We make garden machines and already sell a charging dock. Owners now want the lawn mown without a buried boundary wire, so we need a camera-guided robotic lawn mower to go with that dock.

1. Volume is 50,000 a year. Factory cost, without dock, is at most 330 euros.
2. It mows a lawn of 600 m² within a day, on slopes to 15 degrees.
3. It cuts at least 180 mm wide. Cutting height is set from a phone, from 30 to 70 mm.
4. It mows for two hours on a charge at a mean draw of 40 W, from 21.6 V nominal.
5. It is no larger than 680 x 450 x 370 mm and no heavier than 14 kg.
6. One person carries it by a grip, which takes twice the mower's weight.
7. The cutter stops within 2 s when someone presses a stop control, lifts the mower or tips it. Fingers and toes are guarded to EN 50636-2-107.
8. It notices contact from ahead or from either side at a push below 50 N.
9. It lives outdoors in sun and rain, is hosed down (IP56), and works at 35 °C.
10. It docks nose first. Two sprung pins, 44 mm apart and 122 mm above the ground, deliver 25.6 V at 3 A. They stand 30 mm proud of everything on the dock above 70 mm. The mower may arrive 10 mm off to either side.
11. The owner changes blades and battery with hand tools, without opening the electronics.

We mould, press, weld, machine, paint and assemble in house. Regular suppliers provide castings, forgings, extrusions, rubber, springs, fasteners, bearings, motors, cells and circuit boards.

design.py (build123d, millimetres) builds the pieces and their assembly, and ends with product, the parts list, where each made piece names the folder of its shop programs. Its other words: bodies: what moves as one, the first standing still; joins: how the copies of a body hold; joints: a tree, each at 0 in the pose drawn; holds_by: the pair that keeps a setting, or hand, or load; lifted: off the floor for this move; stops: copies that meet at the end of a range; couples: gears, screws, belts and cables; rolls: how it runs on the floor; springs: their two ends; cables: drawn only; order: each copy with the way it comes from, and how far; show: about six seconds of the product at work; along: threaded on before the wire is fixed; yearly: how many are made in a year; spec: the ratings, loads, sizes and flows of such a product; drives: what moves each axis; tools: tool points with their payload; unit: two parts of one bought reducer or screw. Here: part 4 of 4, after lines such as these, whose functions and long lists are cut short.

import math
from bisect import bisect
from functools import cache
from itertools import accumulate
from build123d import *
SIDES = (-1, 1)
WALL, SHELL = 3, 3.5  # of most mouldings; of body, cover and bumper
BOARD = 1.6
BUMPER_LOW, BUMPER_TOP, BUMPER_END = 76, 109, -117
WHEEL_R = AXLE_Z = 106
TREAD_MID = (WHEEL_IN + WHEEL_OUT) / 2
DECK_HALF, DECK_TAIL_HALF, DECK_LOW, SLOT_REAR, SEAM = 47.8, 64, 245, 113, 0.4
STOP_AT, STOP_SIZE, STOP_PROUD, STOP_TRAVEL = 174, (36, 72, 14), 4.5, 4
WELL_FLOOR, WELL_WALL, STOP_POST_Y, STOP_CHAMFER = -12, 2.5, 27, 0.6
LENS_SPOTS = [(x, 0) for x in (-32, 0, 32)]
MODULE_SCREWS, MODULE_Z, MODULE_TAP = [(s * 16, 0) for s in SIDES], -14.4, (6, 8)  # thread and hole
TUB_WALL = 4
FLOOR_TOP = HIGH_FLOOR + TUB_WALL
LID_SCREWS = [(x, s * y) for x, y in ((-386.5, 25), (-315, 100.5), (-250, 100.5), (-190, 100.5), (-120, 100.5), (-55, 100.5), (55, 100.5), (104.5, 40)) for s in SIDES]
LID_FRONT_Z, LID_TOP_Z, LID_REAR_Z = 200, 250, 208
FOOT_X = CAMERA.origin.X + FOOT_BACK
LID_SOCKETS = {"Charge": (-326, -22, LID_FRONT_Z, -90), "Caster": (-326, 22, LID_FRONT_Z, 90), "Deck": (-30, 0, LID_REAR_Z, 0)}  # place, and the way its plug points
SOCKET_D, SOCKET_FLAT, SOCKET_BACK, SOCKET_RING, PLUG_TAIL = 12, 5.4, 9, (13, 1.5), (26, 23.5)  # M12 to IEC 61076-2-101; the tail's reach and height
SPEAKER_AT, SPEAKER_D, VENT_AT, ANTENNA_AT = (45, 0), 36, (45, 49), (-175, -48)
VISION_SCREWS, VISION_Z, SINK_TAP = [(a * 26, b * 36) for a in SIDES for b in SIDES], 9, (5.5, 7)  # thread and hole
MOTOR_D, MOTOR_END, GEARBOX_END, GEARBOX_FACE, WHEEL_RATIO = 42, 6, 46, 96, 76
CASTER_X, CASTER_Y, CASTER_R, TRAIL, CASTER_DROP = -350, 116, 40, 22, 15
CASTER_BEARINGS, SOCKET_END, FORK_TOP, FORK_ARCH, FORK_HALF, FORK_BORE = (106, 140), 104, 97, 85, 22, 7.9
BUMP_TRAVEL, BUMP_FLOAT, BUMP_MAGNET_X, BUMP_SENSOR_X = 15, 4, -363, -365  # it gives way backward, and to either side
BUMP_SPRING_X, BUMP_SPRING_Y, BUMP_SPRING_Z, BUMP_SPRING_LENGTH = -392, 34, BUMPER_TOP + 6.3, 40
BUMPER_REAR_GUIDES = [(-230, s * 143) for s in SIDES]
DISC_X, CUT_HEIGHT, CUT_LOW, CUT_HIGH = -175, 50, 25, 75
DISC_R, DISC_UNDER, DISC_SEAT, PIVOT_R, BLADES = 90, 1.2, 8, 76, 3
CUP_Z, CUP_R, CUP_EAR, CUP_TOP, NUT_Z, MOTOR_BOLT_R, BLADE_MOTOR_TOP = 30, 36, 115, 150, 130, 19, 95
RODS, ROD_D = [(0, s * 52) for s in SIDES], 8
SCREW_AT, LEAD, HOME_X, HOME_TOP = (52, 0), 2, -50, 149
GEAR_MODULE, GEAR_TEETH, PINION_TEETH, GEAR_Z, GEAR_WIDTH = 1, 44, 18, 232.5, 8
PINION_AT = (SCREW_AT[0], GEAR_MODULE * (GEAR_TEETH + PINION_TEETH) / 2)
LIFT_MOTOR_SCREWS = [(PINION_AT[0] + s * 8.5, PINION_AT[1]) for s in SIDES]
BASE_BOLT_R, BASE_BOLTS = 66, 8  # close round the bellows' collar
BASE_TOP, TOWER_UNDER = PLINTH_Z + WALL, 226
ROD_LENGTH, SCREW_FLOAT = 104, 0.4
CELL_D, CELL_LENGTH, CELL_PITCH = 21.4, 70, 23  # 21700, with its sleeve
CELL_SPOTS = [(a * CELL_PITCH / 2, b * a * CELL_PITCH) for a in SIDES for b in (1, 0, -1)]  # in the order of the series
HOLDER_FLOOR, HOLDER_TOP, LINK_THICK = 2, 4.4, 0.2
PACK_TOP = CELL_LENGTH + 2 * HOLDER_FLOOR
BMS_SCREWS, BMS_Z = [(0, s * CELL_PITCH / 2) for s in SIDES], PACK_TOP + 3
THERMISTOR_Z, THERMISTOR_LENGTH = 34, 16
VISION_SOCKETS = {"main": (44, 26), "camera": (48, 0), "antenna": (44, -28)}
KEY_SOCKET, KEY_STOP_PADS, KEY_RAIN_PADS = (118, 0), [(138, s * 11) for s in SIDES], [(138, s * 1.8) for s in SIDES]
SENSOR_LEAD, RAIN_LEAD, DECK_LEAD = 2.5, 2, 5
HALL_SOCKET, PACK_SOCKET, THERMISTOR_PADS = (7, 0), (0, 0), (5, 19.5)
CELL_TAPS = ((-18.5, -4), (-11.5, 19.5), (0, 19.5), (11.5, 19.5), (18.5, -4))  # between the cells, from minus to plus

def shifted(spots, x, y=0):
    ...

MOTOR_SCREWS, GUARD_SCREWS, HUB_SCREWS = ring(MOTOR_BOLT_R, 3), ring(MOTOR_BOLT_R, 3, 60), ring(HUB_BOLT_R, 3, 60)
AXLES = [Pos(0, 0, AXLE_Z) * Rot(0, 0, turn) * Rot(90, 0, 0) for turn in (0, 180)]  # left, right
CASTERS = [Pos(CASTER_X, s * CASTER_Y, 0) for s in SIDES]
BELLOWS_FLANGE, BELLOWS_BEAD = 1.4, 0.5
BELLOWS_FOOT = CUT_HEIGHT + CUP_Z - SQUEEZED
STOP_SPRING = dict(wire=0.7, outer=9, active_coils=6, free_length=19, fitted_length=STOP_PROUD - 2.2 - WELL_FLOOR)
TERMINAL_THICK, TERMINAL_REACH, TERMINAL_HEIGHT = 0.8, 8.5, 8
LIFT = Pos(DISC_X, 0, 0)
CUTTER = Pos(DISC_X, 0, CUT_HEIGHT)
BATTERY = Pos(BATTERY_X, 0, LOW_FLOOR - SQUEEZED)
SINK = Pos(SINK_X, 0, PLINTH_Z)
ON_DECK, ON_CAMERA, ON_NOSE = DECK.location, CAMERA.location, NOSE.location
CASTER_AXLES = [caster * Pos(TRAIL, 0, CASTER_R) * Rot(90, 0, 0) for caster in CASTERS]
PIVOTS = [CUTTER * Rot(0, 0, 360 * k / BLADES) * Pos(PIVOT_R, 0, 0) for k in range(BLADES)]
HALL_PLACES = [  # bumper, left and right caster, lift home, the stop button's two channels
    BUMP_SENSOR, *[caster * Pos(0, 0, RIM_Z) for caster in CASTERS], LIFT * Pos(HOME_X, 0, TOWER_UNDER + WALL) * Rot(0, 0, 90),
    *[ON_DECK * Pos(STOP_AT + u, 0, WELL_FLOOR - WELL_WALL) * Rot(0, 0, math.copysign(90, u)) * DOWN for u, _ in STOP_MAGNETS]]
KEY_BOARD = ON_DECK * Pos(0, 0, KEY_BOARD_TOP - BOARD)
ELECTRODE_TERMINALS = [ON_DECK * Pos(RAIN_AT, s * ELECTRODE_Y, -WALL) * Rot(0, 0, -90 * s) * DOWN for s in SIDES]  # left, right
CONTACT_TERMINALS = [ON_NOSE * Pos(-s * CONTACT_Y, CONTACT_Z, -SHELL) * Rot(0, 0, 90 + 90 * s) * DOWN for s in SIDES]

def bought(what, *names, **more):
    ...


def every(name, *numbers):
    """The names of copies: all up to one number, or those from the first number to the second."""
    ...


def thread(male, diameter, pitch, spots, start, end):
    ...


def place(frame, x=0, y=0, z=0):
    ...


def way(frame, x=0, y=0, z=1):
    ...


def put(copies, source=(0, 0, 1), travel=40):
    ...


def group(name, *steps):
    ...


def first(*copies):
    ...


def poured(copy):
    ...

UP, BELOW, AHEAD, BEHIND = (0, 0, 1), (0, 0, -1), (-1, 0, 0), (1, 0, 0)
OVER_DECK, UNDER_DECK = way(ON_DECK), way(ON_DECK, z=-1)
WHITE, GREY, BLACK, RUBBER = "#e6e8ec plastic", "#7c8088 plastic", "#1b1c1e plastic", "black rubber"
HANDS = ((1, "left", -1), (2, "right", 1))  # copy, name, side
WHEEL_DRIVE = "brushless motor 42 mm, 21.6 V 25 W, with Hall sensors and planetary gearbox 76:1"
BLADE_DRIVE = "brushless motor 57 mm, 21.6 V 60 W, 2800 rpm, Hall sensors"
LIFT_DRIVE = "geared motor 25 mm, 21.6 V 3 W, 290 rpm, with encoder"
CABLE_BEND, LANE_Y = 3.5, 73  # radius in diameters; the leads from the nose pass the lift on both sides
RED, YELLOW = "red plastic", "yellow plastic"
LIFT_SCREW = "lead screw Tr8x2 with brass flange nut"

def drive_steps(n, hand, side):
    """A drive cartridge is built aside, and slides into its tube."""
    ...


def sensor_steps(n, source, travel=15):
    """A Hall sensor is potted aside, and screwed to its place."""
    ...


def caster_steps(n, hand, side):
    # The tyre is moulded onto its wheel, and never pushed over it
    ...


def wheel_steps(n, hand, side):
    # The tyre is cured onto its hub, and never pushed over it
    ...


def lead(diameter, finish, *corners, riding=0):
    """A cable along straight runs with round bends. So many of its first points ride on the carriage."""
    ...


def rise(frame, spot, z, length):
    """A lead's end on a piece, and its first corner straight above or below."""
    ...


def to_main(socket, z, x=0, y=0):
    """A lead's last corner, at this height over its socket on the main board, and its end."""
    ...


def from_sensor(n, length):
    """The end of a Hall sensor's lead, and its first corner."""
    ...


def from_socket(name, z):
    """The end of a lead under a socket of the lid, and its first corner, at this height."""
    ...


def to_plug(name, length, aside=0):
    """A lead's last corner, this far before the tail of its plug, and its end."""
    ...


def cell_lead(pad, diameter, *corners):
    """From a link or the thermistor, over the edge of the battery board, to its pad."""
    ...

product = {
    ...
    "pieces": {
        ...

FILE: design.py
        **bought("TAPPING 2.9x9.5", "Key board screw", "Stop screw", "Deck screw", "Bezel screw", "Main board screw", "Hall screw", "Case screw"),
        **bought("TAPPING 2.9x13", "Gearbox screw", "Lead nut screw", "Battery board screw"),
        **bought("TAPPING 4.2x13", "Cover screw", "Tail screw", "Sink screw", "Base screw", "Side guard screw", finish="stainless steel"),
        **bought("TAPPING 4.2x16", "Lid screw", "Body screw", "Bumper screw", "Hatch screw", "Flange screw", "Tower screw", finish="stainless steel"),
        # The machine screws and the blade screws have a thread-locking patch
        **bought("ISO7045 M3x6", "Module screw", "Vision screw", "Lift motor screw"), **bought("ISO7045 M3x10", "Camera screw"),
        **bought("ISO7045 M4x8", "Blade motor screw", "Disc screw", finish="stainless steel"),
        **bought("ISO7045 M4x12", "Guard screw", "Hub screw", "Contact screw", finish="stainless steel"),
        **bought("ISO10511 M3", "Electrode nut"), **bought("ISO10511 M4", "Contact nut"), **bought("ISO7040 M8", "Wheel nut"),
        **bought("angled ring terminal M3", "Electrode terminal", material="copper", finish="nickel"),
        **bought("angled ring terminal M4", "Contact terminal", material="copper", finish="nickel"),
        **bought("washer ISO 7093 M3", "Stop washer", material="stainless steel 304", finish="stainless steel"),
        **bought("heavy washer DIN 7349 M4", "Hub washer", material="stainless steel 304", finish="stainless steel"),
        **bought("washer ISO 7093 M8", "Wheel washer", material="stainless steel 304", finish="stainless steel"),
        **bought("circlip DIN 471 12x1", "Axle circlip", material="spring steel", finish="blackened steel", flexible=True),
        **bought("circlip DIN 471 8x0.8", "Caster circlip", material="spring steel", finish="blackened steel", flexible=True),
        **bought("DIN6799 5", "Caster clip", finish="stainless steel", flexible=True), **bought("DIN6799 5", "Gear clip", flexible=True), **bought("DIN6799 3.2", "Pinion clip", flexible=True),
        # The cross pin grips by three ridges that stand 3.2 across; it is drawn as a plain, tight pin
        **bought("grooved pin ISO 8740 3x16", "Cross pin", finish="steel"), **bought("INSERT M4x6", "Blade insert"),
        **{k: v for name, size in (("Axle", 6001), ("Caster", 6900), ("Lift", 686))
           for k, v in bought(f"BEARING {size} 2RS", f"{name} bearing outer", f"{name} bearing inner", finish="steel").items()},
        **bought("ORING 61x2", "Flange O-ring"), **bought("ORING 22x1.5", "Inner motor O-ring"), **bought("ORING 47x1.5", "Outer motor O-ring"),
        **bought("ORING 13x1.5", "Socket O-ring"),
        **{k: v for name, kind in (("Charge", "T-coded, 4 poles, 12 A"), ("Caster", "A-coded, 4 poles"), ("Deck", "A-coded, 12 poles")) for k, v in {
            **bought(f"panel socket M12, {kind}, IP67, with lead", f"{name} socket", finish="nickel", grams=14, threads=thread(True, SOCKET_D, 1, [(0, 0)], 12, 0)),
            **bought(f"angled plug M12, {kind}, IP67, with lead", f"{name} plug", finish=BLACK, grams=14, threads=thread(False, SOCKET_D, 1, [(0, 0)], 4, 12))}.items()},
        **bought("panel nut M12 x 1, 16 across", "Socket nut", material="brass C360", finish="nickel", threads=thread(False, SOCKET_D, 1, [(0, 0)], 0, 3)),
        **bought("soft polyurethane potting compound", "Hall potting", "Key potting", material="TPU", finish=RUBBER),
        **bought("blanking plug for a 23 mm bore, EPDM", "Caster cap", material="rubber EPDM", finish=RUBBER),
        **bought("polymer plain bush 8 x 10 x 20", "Caster liner", material="acetal (POM)", finish=WHITE),
        **bought("ground spacer ring 12 x 16 x 6", "Axle spacer", material="steel C45", finish="steel"),
        **bought("spacer 4.2 x 6 x 3, nickel-plated brass", "Contact sleeve", material="brass C360", finish="nickel"),
        **bought("spacer 3.2 x 6 x 3, nylon", "Battery board spacer", material="PA6", finish=WHITE),
        **bought("film thermistor, NTC 10k", "Thermistor", finish=YELLOW, grams=0.2),
        **bought("sealing washer 3 x 7 x 0.6, EPDM", "Bezel screw seal", material="rubber EPDM", finish=RUBBER),
        **bought("grommet for a 9 mm hole, EPDM", "Camera grommet", material="rubber EPDM", finish=RUBBER),
        **bought("MAGNET 6x3", "Stop magnet", "Caster magnet"), **bought("MAGNET 10x5", "Bumper magnet", "Home magnet"),
        **bought("lip seal 12 x 30 x 7, NBR", "Axle seal", material="rubber NBR", finish=RUBBER, grams=7),
        **bought("lip seal 10 x 16 x 5, NBR", "Spindle seal", material="rubber NBR", finish=RUBBER, grams=2),
        **bought(f"hardened and ground shaft {ROD_D} h6 x {ROD_LENGTH:g}", "Guide rod", material="stainless steel 420", finish="stainless steel"),
        **bought("steel-backed PTFE bush 8 x 10 x 6, ISO 3547", "Guide bush", material="steel DC01", finish="zinc steel", grams=1.2),
        **bought(WHEEL_DRIVE, "Wheel motor", finish="zinc steel", grams=230), **bought(WHEEL_DRIVE, "Wheel motor rotor", finish="steel", grams=70),
        **bought(WHEEL_DRIVE, "Gearbox", finish="blackened steel", grams=290), **bought(WHEEL_DRIVE, "Gearbox output", finish="steel", grams=150),
        **bought(BLADE_DRIVE, "Blade motor", finish="aluminium", grams=480,
                 threads=thread(False, 4, 0.7, MOTOR_SCREWS + GUARD_SCREWS, CUP_Z + WALL, CUP_Z + WALL + 8)),
        **bought(BLADE_DRIVE, "Blade motor rotor", finish="steel", grams=180, threads=thread(False, 4, 0.7, [(0, 0)], DISC_SEAT + 1, DISC_SEAT + 12)),
        **bought(LIFT_DRIVE, "Lift motor", finish="zinc steel", grams=95, threads=thread(False, 3, 0.5, shifted(LIFT_MOTOR_SCREWS, -PINION_AT[0], -PINION_AT[1]), 0, -5)),
        **bought(LIFT_DRIVE, "Lift motor shaft", finish="steel", grams=6),
        **bought(LIFT_SCREW, "Lead screw", finish="stainless steel", grams=33), **bought(LIFT_SCREW, "Lead nut", finish="brass", grams=12),
        **bought("lithium-ion cell 21700, 3.6 V 4.2 Ah", "Cell", finish="#3f9e6b plastic", material="steel DC01", grams=68),
        **bought("stereo and colour camera module, 3.3 V 1 W", "Camera module", finish=BLACK, grams=18, threads=thread(False, 12, 0.5, LENS_SPOTS, 9, 3)),
        **bought("wide-angle lens M12 x 0.5", "Lens", finish=BLACK, grams=5, threads=thread(True, 12, 0.5, [(0, 0)], 4, 11)),
        **bought("coated glass 90 x 28 x 2", "Camera window", finish="clear", material="glass", grams=12),
        **bought("vision computer module with Wi-Fi, Bluetooth and 4G, 3.3 V 5 W", "Vision computer", finish="nickel", grams=16),
        **bought("thermal pad 34 x 34 x 1.5", "Thermal pad", finish="#8fb3d9 rubber", material="silicone", grams=3),
        **bought("waterproof speaker 36 mm, 8 ohm 1 W", "Speaker", finish=BLACK, grams=14),
        **bought("adhesive PTFE vent 14 mm", "Vent membrane", finish="white plastic", grams=0.1),
        **bought("adhesive film antenna 60 x 18", "Antenna", finish=BLACK, grams=2),
    },
    "bodies": {
        "frame": ["Tub-1"],
        **{f"{hand} wheel": [f"{name}-{n}" for name in ("Gearbox output", "Wheel shaft", "Cross pin", "Axle spacer", "Axle circlip", "Drive washer", "Wheel hub", "Tyre", "Wheel washer", "Wheel nut", "Wheel cap")]
           + every("Axle bearing inner", 2 * n - 1, 2 * n) for n, hand, _ in HANDS},
        **{f"{hand} rotor": [f"Wheel motor rotor-{n}"] for n, hand, _ in HANDS},
        **{f"{hand} swivel": every("Caster bearing inner", 2 * n - 1, 2 * n) + every("Caster liner", 2 * n - 1, 2 * n) for n, hand, _ in HANDS},
        **{f"{hand} fork": [f"Caster {name}-{n}" for name in ("fork", "spindle", "circlip", "magnet", "axle", "clip")] for n, hand, _ in HANDS},
        **{f"{hand} caster": [f"Caster wheel-{n}", f"Caster tyre-{n}"] for n, hand, _ in HANDS},
        "carriage": ["Motor cup-1", "Lead nut-1", "Home magnet-1", "Spindle seal-1", "Blade motor-1", "Disc guard-1", *every("Guide bush", 4),
                     "Inner motor O-ring-1", "Outer motor O-ring-1", *every("Lead nut screw", 2), *every("Blade motor screw", 3), *every("Guard screw", 3)],
        "lead screw": ["Lead screw-1", "Lift gear-1", "Gear clip-1", *every("Lift bearing inner", 2)],
        "pinion": ["Lift motor shaft-1", "Lift pinion-1", "Pinion clip-1"],
        "disc": ["Blade motor rotor-1", "Disc hub-1", "Hub washer-1", "Hub screw-1", "Disc-1", *every("Disc screw", 3), *every("Blade insert", BLADES), *every("Blade screw", BLADES)],
        **{f"blade {k + 1}": [f"Blade-{k + 1}"] for k in range(BLADES)},
        "bumper": ["Bumper-1", "Bumper magnet-1"],
        "stop button": ["Stop button-1", *every("Stop magnet", 2), *every("Stop washer", 2), *every("Stop screw", 2)],
    },
    "joins": [
        *[[copy, "Lid-1", "glue"] for copy in ("Speaker-1", "Vent membrane-1", "Antenna-1")],
        *[[f"Hall potting-{k}", f"Hall {name}-{k}", "glue"] for k in range(1, len(HALL_PLACES) + 1) for name in ("case", "board")],
        ["Key potting-1", "Deck-1", "glue"], ["Key potting-1", "Key board-1", "glue"], ["Thermistor-1", "Cell-4", "glue"],
        *[join for tab, cell in zip(every("Cell tab", 2), ("Cell-1", "Cell-6")) for join in ([tab, cell, "weld"], [tab, "Battery board-1", "solder"])],
        ["Key strip-1", "Deck-1", "glue"], ["Light guide-1", "Deck-1", "glue"], *[[copy, "Body-1", "glue"] for copy in every("Side plate", 2)],
        *[[copy, "Stop button-1", "glue"] for copy in every("Stop magnet", 2)], ["Bumper magnet-1", "Bumper-1", "glue"], ["Home magnet-1", "Motor cup-1", "glue"],
        *[["Window tape-1", copy, "glue"] for copy in ("Camera bezel-1", "Camera window-1")],
        *[[copy, "Camera module-1", "glue"] for copy in every("Lens", len(LENS_SPOTS))],  # each is locked in its thread once it is focused
        ["Vision computer-1", "Vision board-1", "solder"], ["Thermal pad-1", "Heat sink-1", "glue"],
        *[[f"Cell link-{k}", f"Cell-{k + more}", "weld"] for k in range(1, len(CELL_SPOTS)) for more in (0, 1)],
        *[join for n, _, _ in HANDS for join in (
            [f"Cross pin-{n}", f"Gearbox output-{n}", "press"], [f"Axle seal-{n}", f"Drive flange-{n}", "press"], [f"Tyre-{n}", f"Wheel hub-{n}", "overmould"],
            [f"Wheel cap-{n}", f"Wheel hub-{n}", "snap"], [f"Axle circlip-{n}", f"Wheel shaft-{n}", "snap"],
            [f"Caster spindle-{n}", f"Caster fork-{n}", "press"], [f"Caster magnet-{n}", f"Caster spindle-{n}", "glue"], [f"Caster tyre-{n}", f"Caster wheel-{n}", "overmould"],
            [f"Caster circlip-{n}", f"Caster spindle-{n}", "snap"], [f"Caster clip-{n}", f"Caster axle-{n}", "snap"],
            [f"Caster cap-{n}", "Tub-1", "press"])],
        *[join for k in range(1, 5) for join in ([f"Axle bearing outer-{k}", f"Drive flange-{(k + 1) // 2}", "press"],
                                                 [f"Axle bearing inner-{k}", f"Wheel shaft-{(k + 1) // 2}", "press"], [f"Caster bearing outer-{k}", "Tub-1", "press"],
                                                 [f"Caster liner-{k}", f"Caster bearing inner-{k}", "press"], [f"Guide bush-{k}", "Motor cup-1", "press"])],
        ["Guide rod-1", "Lift base-1", "press"], ["Lift bearing outer-2", "Lift tower-1", "press"],
        *[[copy, "Lead screw-1", "press"] for copy in ("Lift gear-1", "Lift bearing inner-1")], ["Lift pinion-1", "Lift motor shaft-1", "press"],
        ["Gear clip-1", "Lead screw-1", "snap"], ["Pinion clip-1", "Lift motor shaft-1", "snap"], ["Camera grommet-1", "Camera case-1", "press"],
        ["Spindle seal-1", "Motor cup-1", "press"], *[[copy, "Disc-1", "press"] for copy in every("Blade insert", BLADES)],  # the inserts are set hot
    ],
    "joints": [
        *[joint for n, hand, side in HANDS for joint in (
            {"name": f"{hand} wheel", "type": "hinge", "on": "frame", "moves": f"{hand} wheel", "at": [0, side * TREAD_MID, AXLE_Z], "axis": [0, -1, 0]},
            {"name": f"{hand} rotor", "type": "hinge", "on": "frame", "moves": f"{hand} rotor", "at": [0, side * GEARBOX_END / 2, AXLE_Z], "axis": [0, -1, 0]},
            {"name": f"{hand} swivel", "type": "hinge", "on": "frame", "moves": f"{hand} swivel", "at": place(CASTERS[n - 1], z=CASTER_BEARINGS[0]), "axis": UP},
            {"name": f"{hand} drop", "type": "slide", "on": f"{hand} swivel", "moves": f"{hand} fork", "at": place(CASTERS[n - 1], z=CASTER_BEARINGS[0]), "axis": BELOW,
             "range": [0, CASTER_DROP], "lifted": True, "holds_by": "load"},
            {"name": f"{hand} caster", "type": "hinge", "on": f"{hand} fork", "moves": f"{hand} caster", "at": place(CASTER_AXLES[n - 1]), "axis": [0, -1, 0]})],
        {"name": "cutting height", "type": "slide", "on": "frame", "moves": "carriage", "at": place(CUTTER, z=CUP_EAR), "axis": UP, "range": [CUT_LOW - CUT_HEIGHT, CUT_HIGH - CUT_HEIGHT]},
        {"name": "lead screw", "type": "hinge", "on": "frame", "moves": "lead screw", "at": place(LIFT, *SCREW_AT, GEAR_Z), "axis": UP},
        {"name": "pinion", "type": "hinge", "on": "frame", "moves": "pinion", "at": place(LIFT, *PINION_AT, GEAR_Z), "axis": UP},
        {"name": "disc", "type": "hinge", "on": "carriage", "moves": "disc", "at": place(CUTTER, z=CUP_Z), "axis": UP},
        *[{"name": f"blade {k + 1}", "type": "hinge", "on": "disc", "moves": f"blade {k + 1}", "at": place(pivot), "axis": UP} for k, pivot in enumerate(PIVOTS)],
        {"name": "bumper", "type": "slide", "on": "frame", "moves": "bumper", "at": [BUMPER_REAR_GUIDES[0][0], 0, BUMPER_TOP], "axis": BEHIND, "range": [0, BUMP_TRAVEL]},
        {"name": "stop button", "type": "slide", "on": "frame", "moves": "stop button", "at": place(ON_DECK, STOP_AT), "axis": UNDER_DECK, "range": [0, STOP_TRAVEL]},
    ],
    "stops": [
        {"joint": "cutting height", "at": CUT_LOW - CUT_HEIGHT, "between": ["Motor cup-1", "Lift base-1"]},
        {"joint": "cutting height", "at": CUT_HIGH - CUT_HEIGHT, "between": ["Motor cup-1", "Lift tower-1"]},
        *[{"joint": "bumper", "at": end, "between": ["Bumper-1", "Bumper bush-1"]} for end in (0, BUMP_TRAVEL)],
        {"joint": "stop button", "at": 0, "between": ["Stop washer-1", "Deck-1"]}, {"joint": "stop button", "at": STOP_TRAVEL, "between": ["Stop button-1", "Deck-1"]},
        *[stop for n, hand, _ in HANDS for stop in (
            {"joint": f"{hand} drop", "at": 0, "between": [f"Caster spindle-{n}", f"Caster bearing inner-{2 * n - 1}"]},
            {"joint": f"{hand} drop", "at": CASTER_DROP, "between": [f"Caster circlip-{n}", f"Caster bearing inner-{2 * n}"]})],
    ],
    "couples": [
        *[{"follows": f"{hand} rotor", "drive": f"{hand} wheel", "ratio": WHEEL_RATIO, "between": [f"Wheel motor rotor-{n}", f"Gearbox output-{n}"], "unit": True} for n, hand, _ in HANDS],
        {"follows": "lead screw", "drive": "cutting height", "ratio": -360 / LEAD, "between": ["Lead screw-1", "Lead nut-1"], "unit": True},
        {"follows": "pinion", "drive": "lead screw", "ratio": -GEAR_TEETH / PINION_TEETH, "between": ["Lift pinion-1", "Lift gear-1"]},
    ],
    "drives": [
        *[{"joint": f"{hand} wheel", "by": [f"Wheel motor-{n}", f"Wheel motor rotor-{n}"], "rated": 3.5, "peak": 8, "speed": 270} for n, hand, _ in HANDS],
        {"joint": "disc", "by": ["Blade motor-1", "Blade motor rotor-1"], "rated": 0.2, "peak": 0.35, "speed": 16800},
        {"joint": "cutting height", "by": ["Lift motor-1", "Lift motor shaft-1"], "rated": 100, "peak": 200, "speed": 4},
    ],
    "tools": [{"on": "Disc-1", "at": place(CUTTER), "payload_kg": 0}],
    "rolls": {"along": AHEAD, "wheels": [wheel for n, hand, _ in HANDS for wheel in ([f"{hand} wheel", f"Tyre-{n}"], [f"{hand} caster", f"Caster tyre-{n}"])]},
    "springs": [
        *[{"copy": f"Stop spring-{n}", "from": ["frame", place(ON_DECK, STOP_AT, side * STOP_POST_Y, WELL_FLOOR)],
           "to": ["stop button", place(ON_DECK, STOP_AT, side * STOP_POST_Y, WELL_FLOOR + STOP_SPRING["fitted_length"])]} for n, _, side in HANDS],
        *[{"copy": f"Bumper spring-{n}", "from": ["bumper", [BUMP_SPRING_X, side * BUMP_SPRING_Y, BUMP_SPRING_Z]],
           "to": ["frame", [BUMP_SPRING_X + BUMP_SPRING_LENGTH, side * BUMP_SPRING_Y, BUMP_SPRING_Z]]} for n, _, side in HANDS],
        # The bellows is no spring: it only folds as the lift moves
        {"copy": "Bellows-1", "from": ["carriage", place(LIFT, z=BELLOWS_FOOT)], "to": ["frame", place(LIFT, z=FLOOR_TOP + BELLOWS_FLANGE + BELLOWS_BEAD)]},
    ],
    # Rails: pack 21.6 V (six cells, 25.2 V full). Its monitor works by itself, reads a thermistor on a cell and switches the plus line, which has a 20 A fuse;
    #   two contacts a pole and the main board's 15 A fuse carry the 11.7 A of all peaks together;
    #   main rail 21.6 V, behind a switch that the power key or the dock closes and the controller holds: switched off, only the pack is live;
    #   cutter rail 21.6 V, 5.3 A for blade and lift, behind a second switch that the stop button opens in hardware;
    #   5 V, 3 A from a step-down converter for the vision board, the speaker and the motors' Hall sensors;
    #   3.3 V, 0.5 A for the controller, the Hall boards, the lift's encoder, the keys and the lamps; what leaves the tub has a fuse of its own.
    # Wheel motors (1.3 A, limited to 3 A) and blade motor (2.9 A, limited to 5 A): one three-phase driver each, commutated by Hall sensors; phases and sensors share a 6 mm cable.
    #   The stop button, or a controller in reset, makes all three drivers short their windings; three transistors take the blade's braking current. The disc stops within a second;
    #   the wheel drivers keep their supply, and after a stop they hold the mower on a slope by the Hall counts.
    #   Lift motor (0.15 A, limited to 0.3 A): a bridge driver, with its encoder in the same cable.
    # Hall boards give 1.65 V and 30 mV a mT, on analogue inputs; a broken wire, or a lost or turned magnet, gives a voltage that counts as a stop.
    #   Stop button: 2.07 V up, 3.1 V down, and 2.4 V when only one end is down. Each channel passes a window of 1.85 to 2.2 V into the hardware gates, and the controller compares both.
    #   The button springs back; the controller keeps the cutter rail off until two keys are pressed.
    #   Casters: one may hang over a hollow for as long as it likes. Both 6 mm down for 0.2 s, or a tilt of 35 degrees, stop the disc, and the wheels can still back away.
    #   Cameras: a person within 3 m stops wheels and disc.
    #   Bumper: it trips after 2 mm, from ahead or from the side. Keys and lamps: an I2C bus of their own. Rain electrodes: an analogue input.
    # The dock charges at 25.6 V and 3 A through the nose contacts, a fuse and a diode. The cameras' flat cable and the antenna plug into the vision board.
    # Every lead from outside ends in a plug on the lid. With all plugged in, the shell rises 220, the lid 120, and the pack comes down 100.
    # The plugs inside the tub are not drawn
    "cables": [
        lead(5, RED, *rise(BATTERY, PACK_SOCKET, BMS_Z + BOARD, 48), (70, -68, 185), (28, -68, 185), *to_main("battery", 185)),
        *[cell_lead(CELL_TAPS[tap], 1.2, (s * CELL_PITCH / 2, 26, PACK_TOP - HOLDER_FLOOR + LINK_THICK), (s * CELL_PITCH / 2, 30, 84)) for tap, s in ((1, -1), (3, 1))],
        *[cell_lead(CELL_TAPS[tap], 1.2, (x, y, 1.2), (u, v, 1.2), (u, v, 84)) for tap, x, y, u, v in ((0, -15, -11.5, -23, -11.5), (2, 0, 26.5, 0, 34), (4, 15, -11.5, 23, -11.5))],
        cell_lead(THERMISTOR_PADS, 1, (3.6, 30.9, THERMISTOR_Z + THERMISTOR_LENGTH), (0, 31.5, 64), (0, 31.5, 82.5)),
        *[lead(6, RUBBER, place(AXLES[n - 1], 0, MOTOR_D / 2 + 3, MOTOR_END + 9), (0, side * (MOTOR_END + 9), 184), *to_main(f"{hand} wheel", 184)) for n, hand, side in HANDS],
        lead(6, RUBBER, *rise(CUTTER, (0, -16), BLADE_MOTOR_TOP + 4, 26), (-160, 27, 184), (-210, 27, 192), (-210, -24, 198), *to_main("blade", 198), riding=4),
        lead(3, RUBBER, *rise(LIFT, PINION_AT, TOWER_UNDER - 60, -18), (-98, 24, 148), (-98, 24, 178), *to_main("lift", 178)),
        lead(SENSOR_LEAD, RUBBER, *from_sensor(1, 40), (-350, -LANE_Y, 185), *to_main("bumper", 185)),
        lead(SENSOR_LEAD, RUBBER, *from_sensor(4, 11), (-200, 56, 240), (-100, 56, 238), *to_main("home", 215)),
        lead(4, RUBBER, *rise(SINK, VISION_SOCKETS["main"], VISION_Z + BOARD, 24), (-256, LANE_Y, 175), *to_main("vision", 175)),

        # From the lid
        *[lead(4, RUBBER, *from_socket(name, 160), (-326, s * 80, 150), (-104, s * 80, 142), (-104, s * 80, 180), *to_main(socket, 180))
          for name, socket, s in (("Charge", "charge", -1), ("Caster", "casters", 1))],
        lead(DECK_LEAD, RUBBER, *from_socket("Deck", 177.5), (-30, -45, 177.5), (-66, -45, 190), (-66, 26, 190), *to_main("deck", 180)),
        lead(0.3, WHITE, place(ON_CAMERA, 0, 0, MODULE_Z), (FOOT_X, 0, 294), (FOOT_X, 0, 242), (-256, 0, 238), (-262, 0, 222), (-300, 0, 190), (-345, 0, 186),
             (-345, 0, 174), (-256, 0, 174), *[place(SINK, VISION_SOCKETS["camera"][0] + reach, 0, VISION_Z + BOARD + 1) for reach in (16, 3)]),
        lead(1.2, RUBBER, (ANTENNA_AT[0] - 25, ANTENNA_AT[1], LID_TOP_Z - TUB_WALL - 0.6), (-215, -48, 240), (-252, -44, 236), (-260, -60, 215), (-310, -62, 188), (-336, -45, 170),
             *rise(SINK, VISION_SOCKETS["antenna"], VISION_Z + BOARD, 28)[::-1]),
        lead(2, RUBBER, *rise(Pos(*SPEAKER_AT), (0, 10), LID_REAR_Z - TUB_WALL - 7, -14), (72, 70, 180), (28, 70, 178), *to_main("speaker", 178)),

        # Outside the tub
        lead(SENSOR_LEAD, RUBBER, *from_sensor(2, 11.4), (-326, -96, 187), (-326, -93, 212), (-304, -50, 213), (-306, 50, 219), (-305, 86, 223), *to_plug("Caster", 36, -1.6)),
        lead(SENSOR_LEAD, RUBBER, *from_sensor(3, 11.4), (-334, 96, 187), (-330, 93, 218), *to_plug("Caster", 22, 1.6)),
        *[lead(3, finish, *rise(terminal, (TERMINAL_REACH, 0), TERMINAL_THICK, 20), (-402, s * 12 - 18, 155), (-395, s * 6 - 36, z), (-379.5, -65, z), (-367, -83, z),
               (x, y, z), (x + 2, y + 3, 213), *to_plug("Charge", 22, aside))
          for s, terminal, finish, z, x, y, aside in zip(SIDES, CONTACT_TERMINALS, (BLACK, RED), (179, 182.2), (-341, -347), (-96, -94), (1.6, -1.6))],
        *[lead(SENSOR_LEAD, RUBBER, *from_sensor(n, 12), *rise(KEY_BOARD, pads, 0, -19)[::-1]) for n, pads in zip((5, 6), KEY_STOP_PADS)],
        *[lead(RAIN_LEAD, YELLOW, *rise(terminal, (TERMINAL_REACH, 0), TERMINAL_THICK, 34), *rise(KEY_BOARD, pad, 0, -26)[::-1]) for pad, terminal in zip(KEY_RAIN_PADS, ELECTRODE_TERMINALS)],
        lead(DECK_LEAD, RUBBER, *rise(KEY_BOARD, KEY_SOCKET, 0, -32), (-50, -58, 262), (-50, -58, 226), (10, -64, 232), (60, -45, 240), *to_plug("Deck", 64)),
    ],
    "order": [
        first("Tub-1"),
        *[step for k in range(1, 5) for step in (
            group(f"caster bearing {k}", first(f"Caster bearing outer-{k}", f"Caster bearing inner-{k}"), put(f"Caster liner-{k}", UP if k % 2 else BELOW, 10)),
            put(f"@caster bearing {k}", BELOW if k % 2 else UP, 40))],
        put("Sink gasket-1", UP, 60), put("Heat sink-1", UP, 90), put(every("Sink screw", 4), UP, 60), put("Thermal pad-1", UP, 50),
        group("vision", first("Vision board-1"), put("Vision computer-1", BELOW, 10)), put("@vision", UP, 50), put(every("Vision screw", 4), UP, 50),
        *sensor_steps(1, UP, 50),
        put("Bellows-1", UP, 110),
        group("lift base", first("Lift base-1"), put("Guide rod-1", UP, 20)), put("@lift base", UP, 60), put(every("Base screw", BASE_BOLTS), UP, 60),
        group("carriage", first("Motor cup-1"), put(["Spindle seal-1", "Inner motor O-ring-1", "Outer motor O-ring-1"], UP, 110),
              put(["Blade motor-1", "Blade motor rotor-1"], UP, 130), put(every("Blade motor screw", 3), BELOW, 30),
              put(every("Guide bush", 2), BELOW, 15), put([*every("Guide bush", 3, 4), "Home magnet-1"], UP, 15),
              put(["Lead nut-1", "Lead screw-1"], UP, 70), put(every("Lead nut screw", 2), UP, 70),
              put(["Lift bearing outer-1", "Lift bearing inner-1"], BELOW, 15)),  # pressed on by its inner ring, with the anvil on the screw's top
        put("@carriage", UP, 190), put("Guide rod-2", UP, 90),
        group("tower", first("Lift tower-1"), put(["Lift bearing outer-2", "Lift bearing inner-2"], BELOW, 110), put(["Lift motor-1", "Lift motor shaft-1"], BELOW, 120),
              put(every("Lift motor screw", 2), UP, 20), put("Lift pinion-1", UP, 15), put("Pinion clip-1", AHEAD, 10), *sensor_steps(4, UP)),
        put("@tower", UP, 120), put(every("Tower screw", 4), UP, 110), put("Lift gear-1", UP, 15), put("Gear clip-1", (0, -1, 0), 12),
        *[step for hand in HANDS for step in drive_steps(*hand)],
        put("Main board-1", UP, 30), put(every("Main board screw", 4), UP, 30),
        group("cells", first("Cell holder-1"), group("sensed cell", first("Cell-4"), put("Thermistor-1", (-0.7071, 0.7071, 0), 5)),
              put([*every("Cell", 3), *every("Cell", 5, 6)], UP, 20), put("@sensed cell", UP, 20), put("Cell holder-2", UP, 20), put(["Cell link-1", "Cell link-3", "Cell link-5"], BELOW, 10),
              put(["Cell link-2", "Cell link-4", *every("Cell tab", 2)], UP, 10),
              put(every("Battery board spacer", 2), UP, 10), put("Battery board-1", UP, 10), put(every("Battery board screw", 2), UP, 15)),
        group("battery", first("Battery hatch-1"), put("Hatch gasket-1", UP, 15), put("@cells", UP, 15), put("Battery case-1", UP, 90), put(every("Case screw", 2), UP, 90)),
        put("@battery", BELOW, 100), put(every("Hatch screw", 4), BELOW, 25),
        *[step for hand in HANDS for step in caster_steps(*hand)],
        group("camera", first("Camera case-1"), put("Camera grommet-1", BELOW, 10), put("Camera module-1", AHEAD), put(every("Module screw", 2), AHEAD), put(every("Lens", 3), AHEAD),
              put("Bezel gasket-1", AHEAD, 15), put("Camera bezel-1", AHEAD), put(every("Bezel screw seal", 4), BEHIND, 5), put(every("Bezel screw", 4), BEHIND, 15),
              put("Window tape-1", AHEAD, 60), put("Camera window-1", AHEAD, 60)),
        group("lid", first("Lid-1"), put(["Vent membrane-1", "Foot gasket-1"], UP, 15), put(["Speaker-1", "Antenna-1"], BELOW, 90),
              *[step for k, name in enumerate(LID_SOCKETS, 1) for step in (
                  group(f"socket {k}", first(f"{name} socket-1"), put(f"Socket O-ring-{k}", UP, 20)), put(f"@socket {k}", BELOW, 60), put(f"Socket nut-{k}", UP, 20))],
              put("@camera", UP, 20), put(every("Camera screw", 2), BELOW, 120)),
        put("Lid gasket-1", UP, 80), put("@lid", UP, 90), put(every("Lid screw", len(LID_SCREWS)), UP, 25),
        group("deck", first("Deck-1"), put("Light guide-1", UNDER_DECK, 30), put("Key board-1", UNDER_DECK, 30), put(every("Key board screw", 4), UNDER_DECK, 20),
              put(["Key strip-1", "Rain pad-1", *every("Stop spring", 2)], OVER_DECK, 25), put(every("Rain electrode", 2), OVER_DECK, 20),
              put(every("Electrode terminal", 2), UNDER_DECK, 20), put(every("Electrode nut", 2), UNDER_DECK, 20),
              group("button", first("Stop button-1"), put(every("Stop magnet", 2), UNDER_DECK, 15)), put("@button", OVER_DECK, 25),
              put(every("Stop washer", 2), UNDER_DECK, 10), put(every("Stop screw", 2), UNDER_DECK, 15),
              *sensor_steps(5, UNDER_DECK), *sensor_steps(6, UNDER_DECK), poured("Key potting-1")),
        group("body", first("Body-1"), put("Side plate-1", (0, -1, 0), 20), put("Side plate-2", (0, 1, 0), 20),
              put(every("Contact sleeve", 2), way(ON_NOSE), 10), put(every("Charging contact", 2), way(ON_NOSE), 15),
              put(every("Contact screw", 2), way(ON_NOSE), 20), put(every("Contact terminal", 2), way(ON_NOSE, z=-1), 15), put(every("Contact nut", 2), way(ON_NOSE, z=-1), 15)),
        group("shell", first("Top cover-1"), put("@deck", BELOW, 90), put(every("Deck screw", 4), BELOW, 30), put("@body", BELOW, 130), put(every("Cover screw", 6), BELOW, 30)),
        # The shell hangs over the mower on the slack of its two leads while these are plugged in
        put([f"{name} plug-1" for name in LID_SOCKETS], UP, 20), put("@shell", UP, 220), put(every("Body screw", 4), BELOW, 30),
        put("Tail guard-1", BELOW, 120), put([*every("Body screw", 5, 6), *every("Tail screw", 2)], BELOW, 70),
        group("bumper", first("Bumper-1"), put(["Bumper magnet-1", *every("Bumper spring", 2)], UP, 20)), put("@bumper", BELOW, 130),
        put(every("Bumper bush", 4), BELOW, 20), put(every("Bumper screw", 4), BELOW, 25),
        *[step for hand in HANDS for step in wheel_steps(*hand)],
        put(every("Side guard", 2), BELOW, 120), put(every("Side guard screw", 4), BELOW, 90),
        put("Disc guard-1", BELOW, 60), put(every("Guard screw", 3), BELOW), put("Disc hub-1", BELOW), put("Hub washer-1", BELOW, 15), put("Hub screw-1", BELOW, 25),
        group("disc", first("Disc-1"), put(every("Blade insert", BLADES), BELOW, 12)), put("@disc", BELOW, 30), put(every("Disc screw", 3), BELOW, 20),
        put(every("Blade", BLADES), BELOW, 15), put(every("Blade screw", BLADES), BELOW, 20),
    ],
    "show": [
        {"move": {"cutting height": 25}, "seconds": 0.7},
        {"move": {"cutting height": -15, "disc": -720}, "seconds": 1.2},
        {"move": {"roll": 600, "disc": -3600}, "seconds": 3, "steady": True},
        {"move": {"bumper": BUMP_TRAVEL, "disc": -3960}, "seconds": 0.3},
        {"move": {"roll": 450, "bumper": 0, "left swivel": 180, "right swivel": 180, "disc": -5040}, "seconds": 1.2},
        {"move": {"stop button": STOP_TRAVEL}, "seconds": 0.4},
    ],
    "spec": {"size": [602, 394, 331], "grams": 12800, "volts": 21.6, "watts": 40, "run_hours": 2, "ip": 56,
             "loads": [{"on": "Top cover-1", "newtons": 251, "way": [0.86, 0, 0.51], "at": [SLOT_REAR + 10, 0, 303]}]},  # hanging from the handle, at twice its weight
}
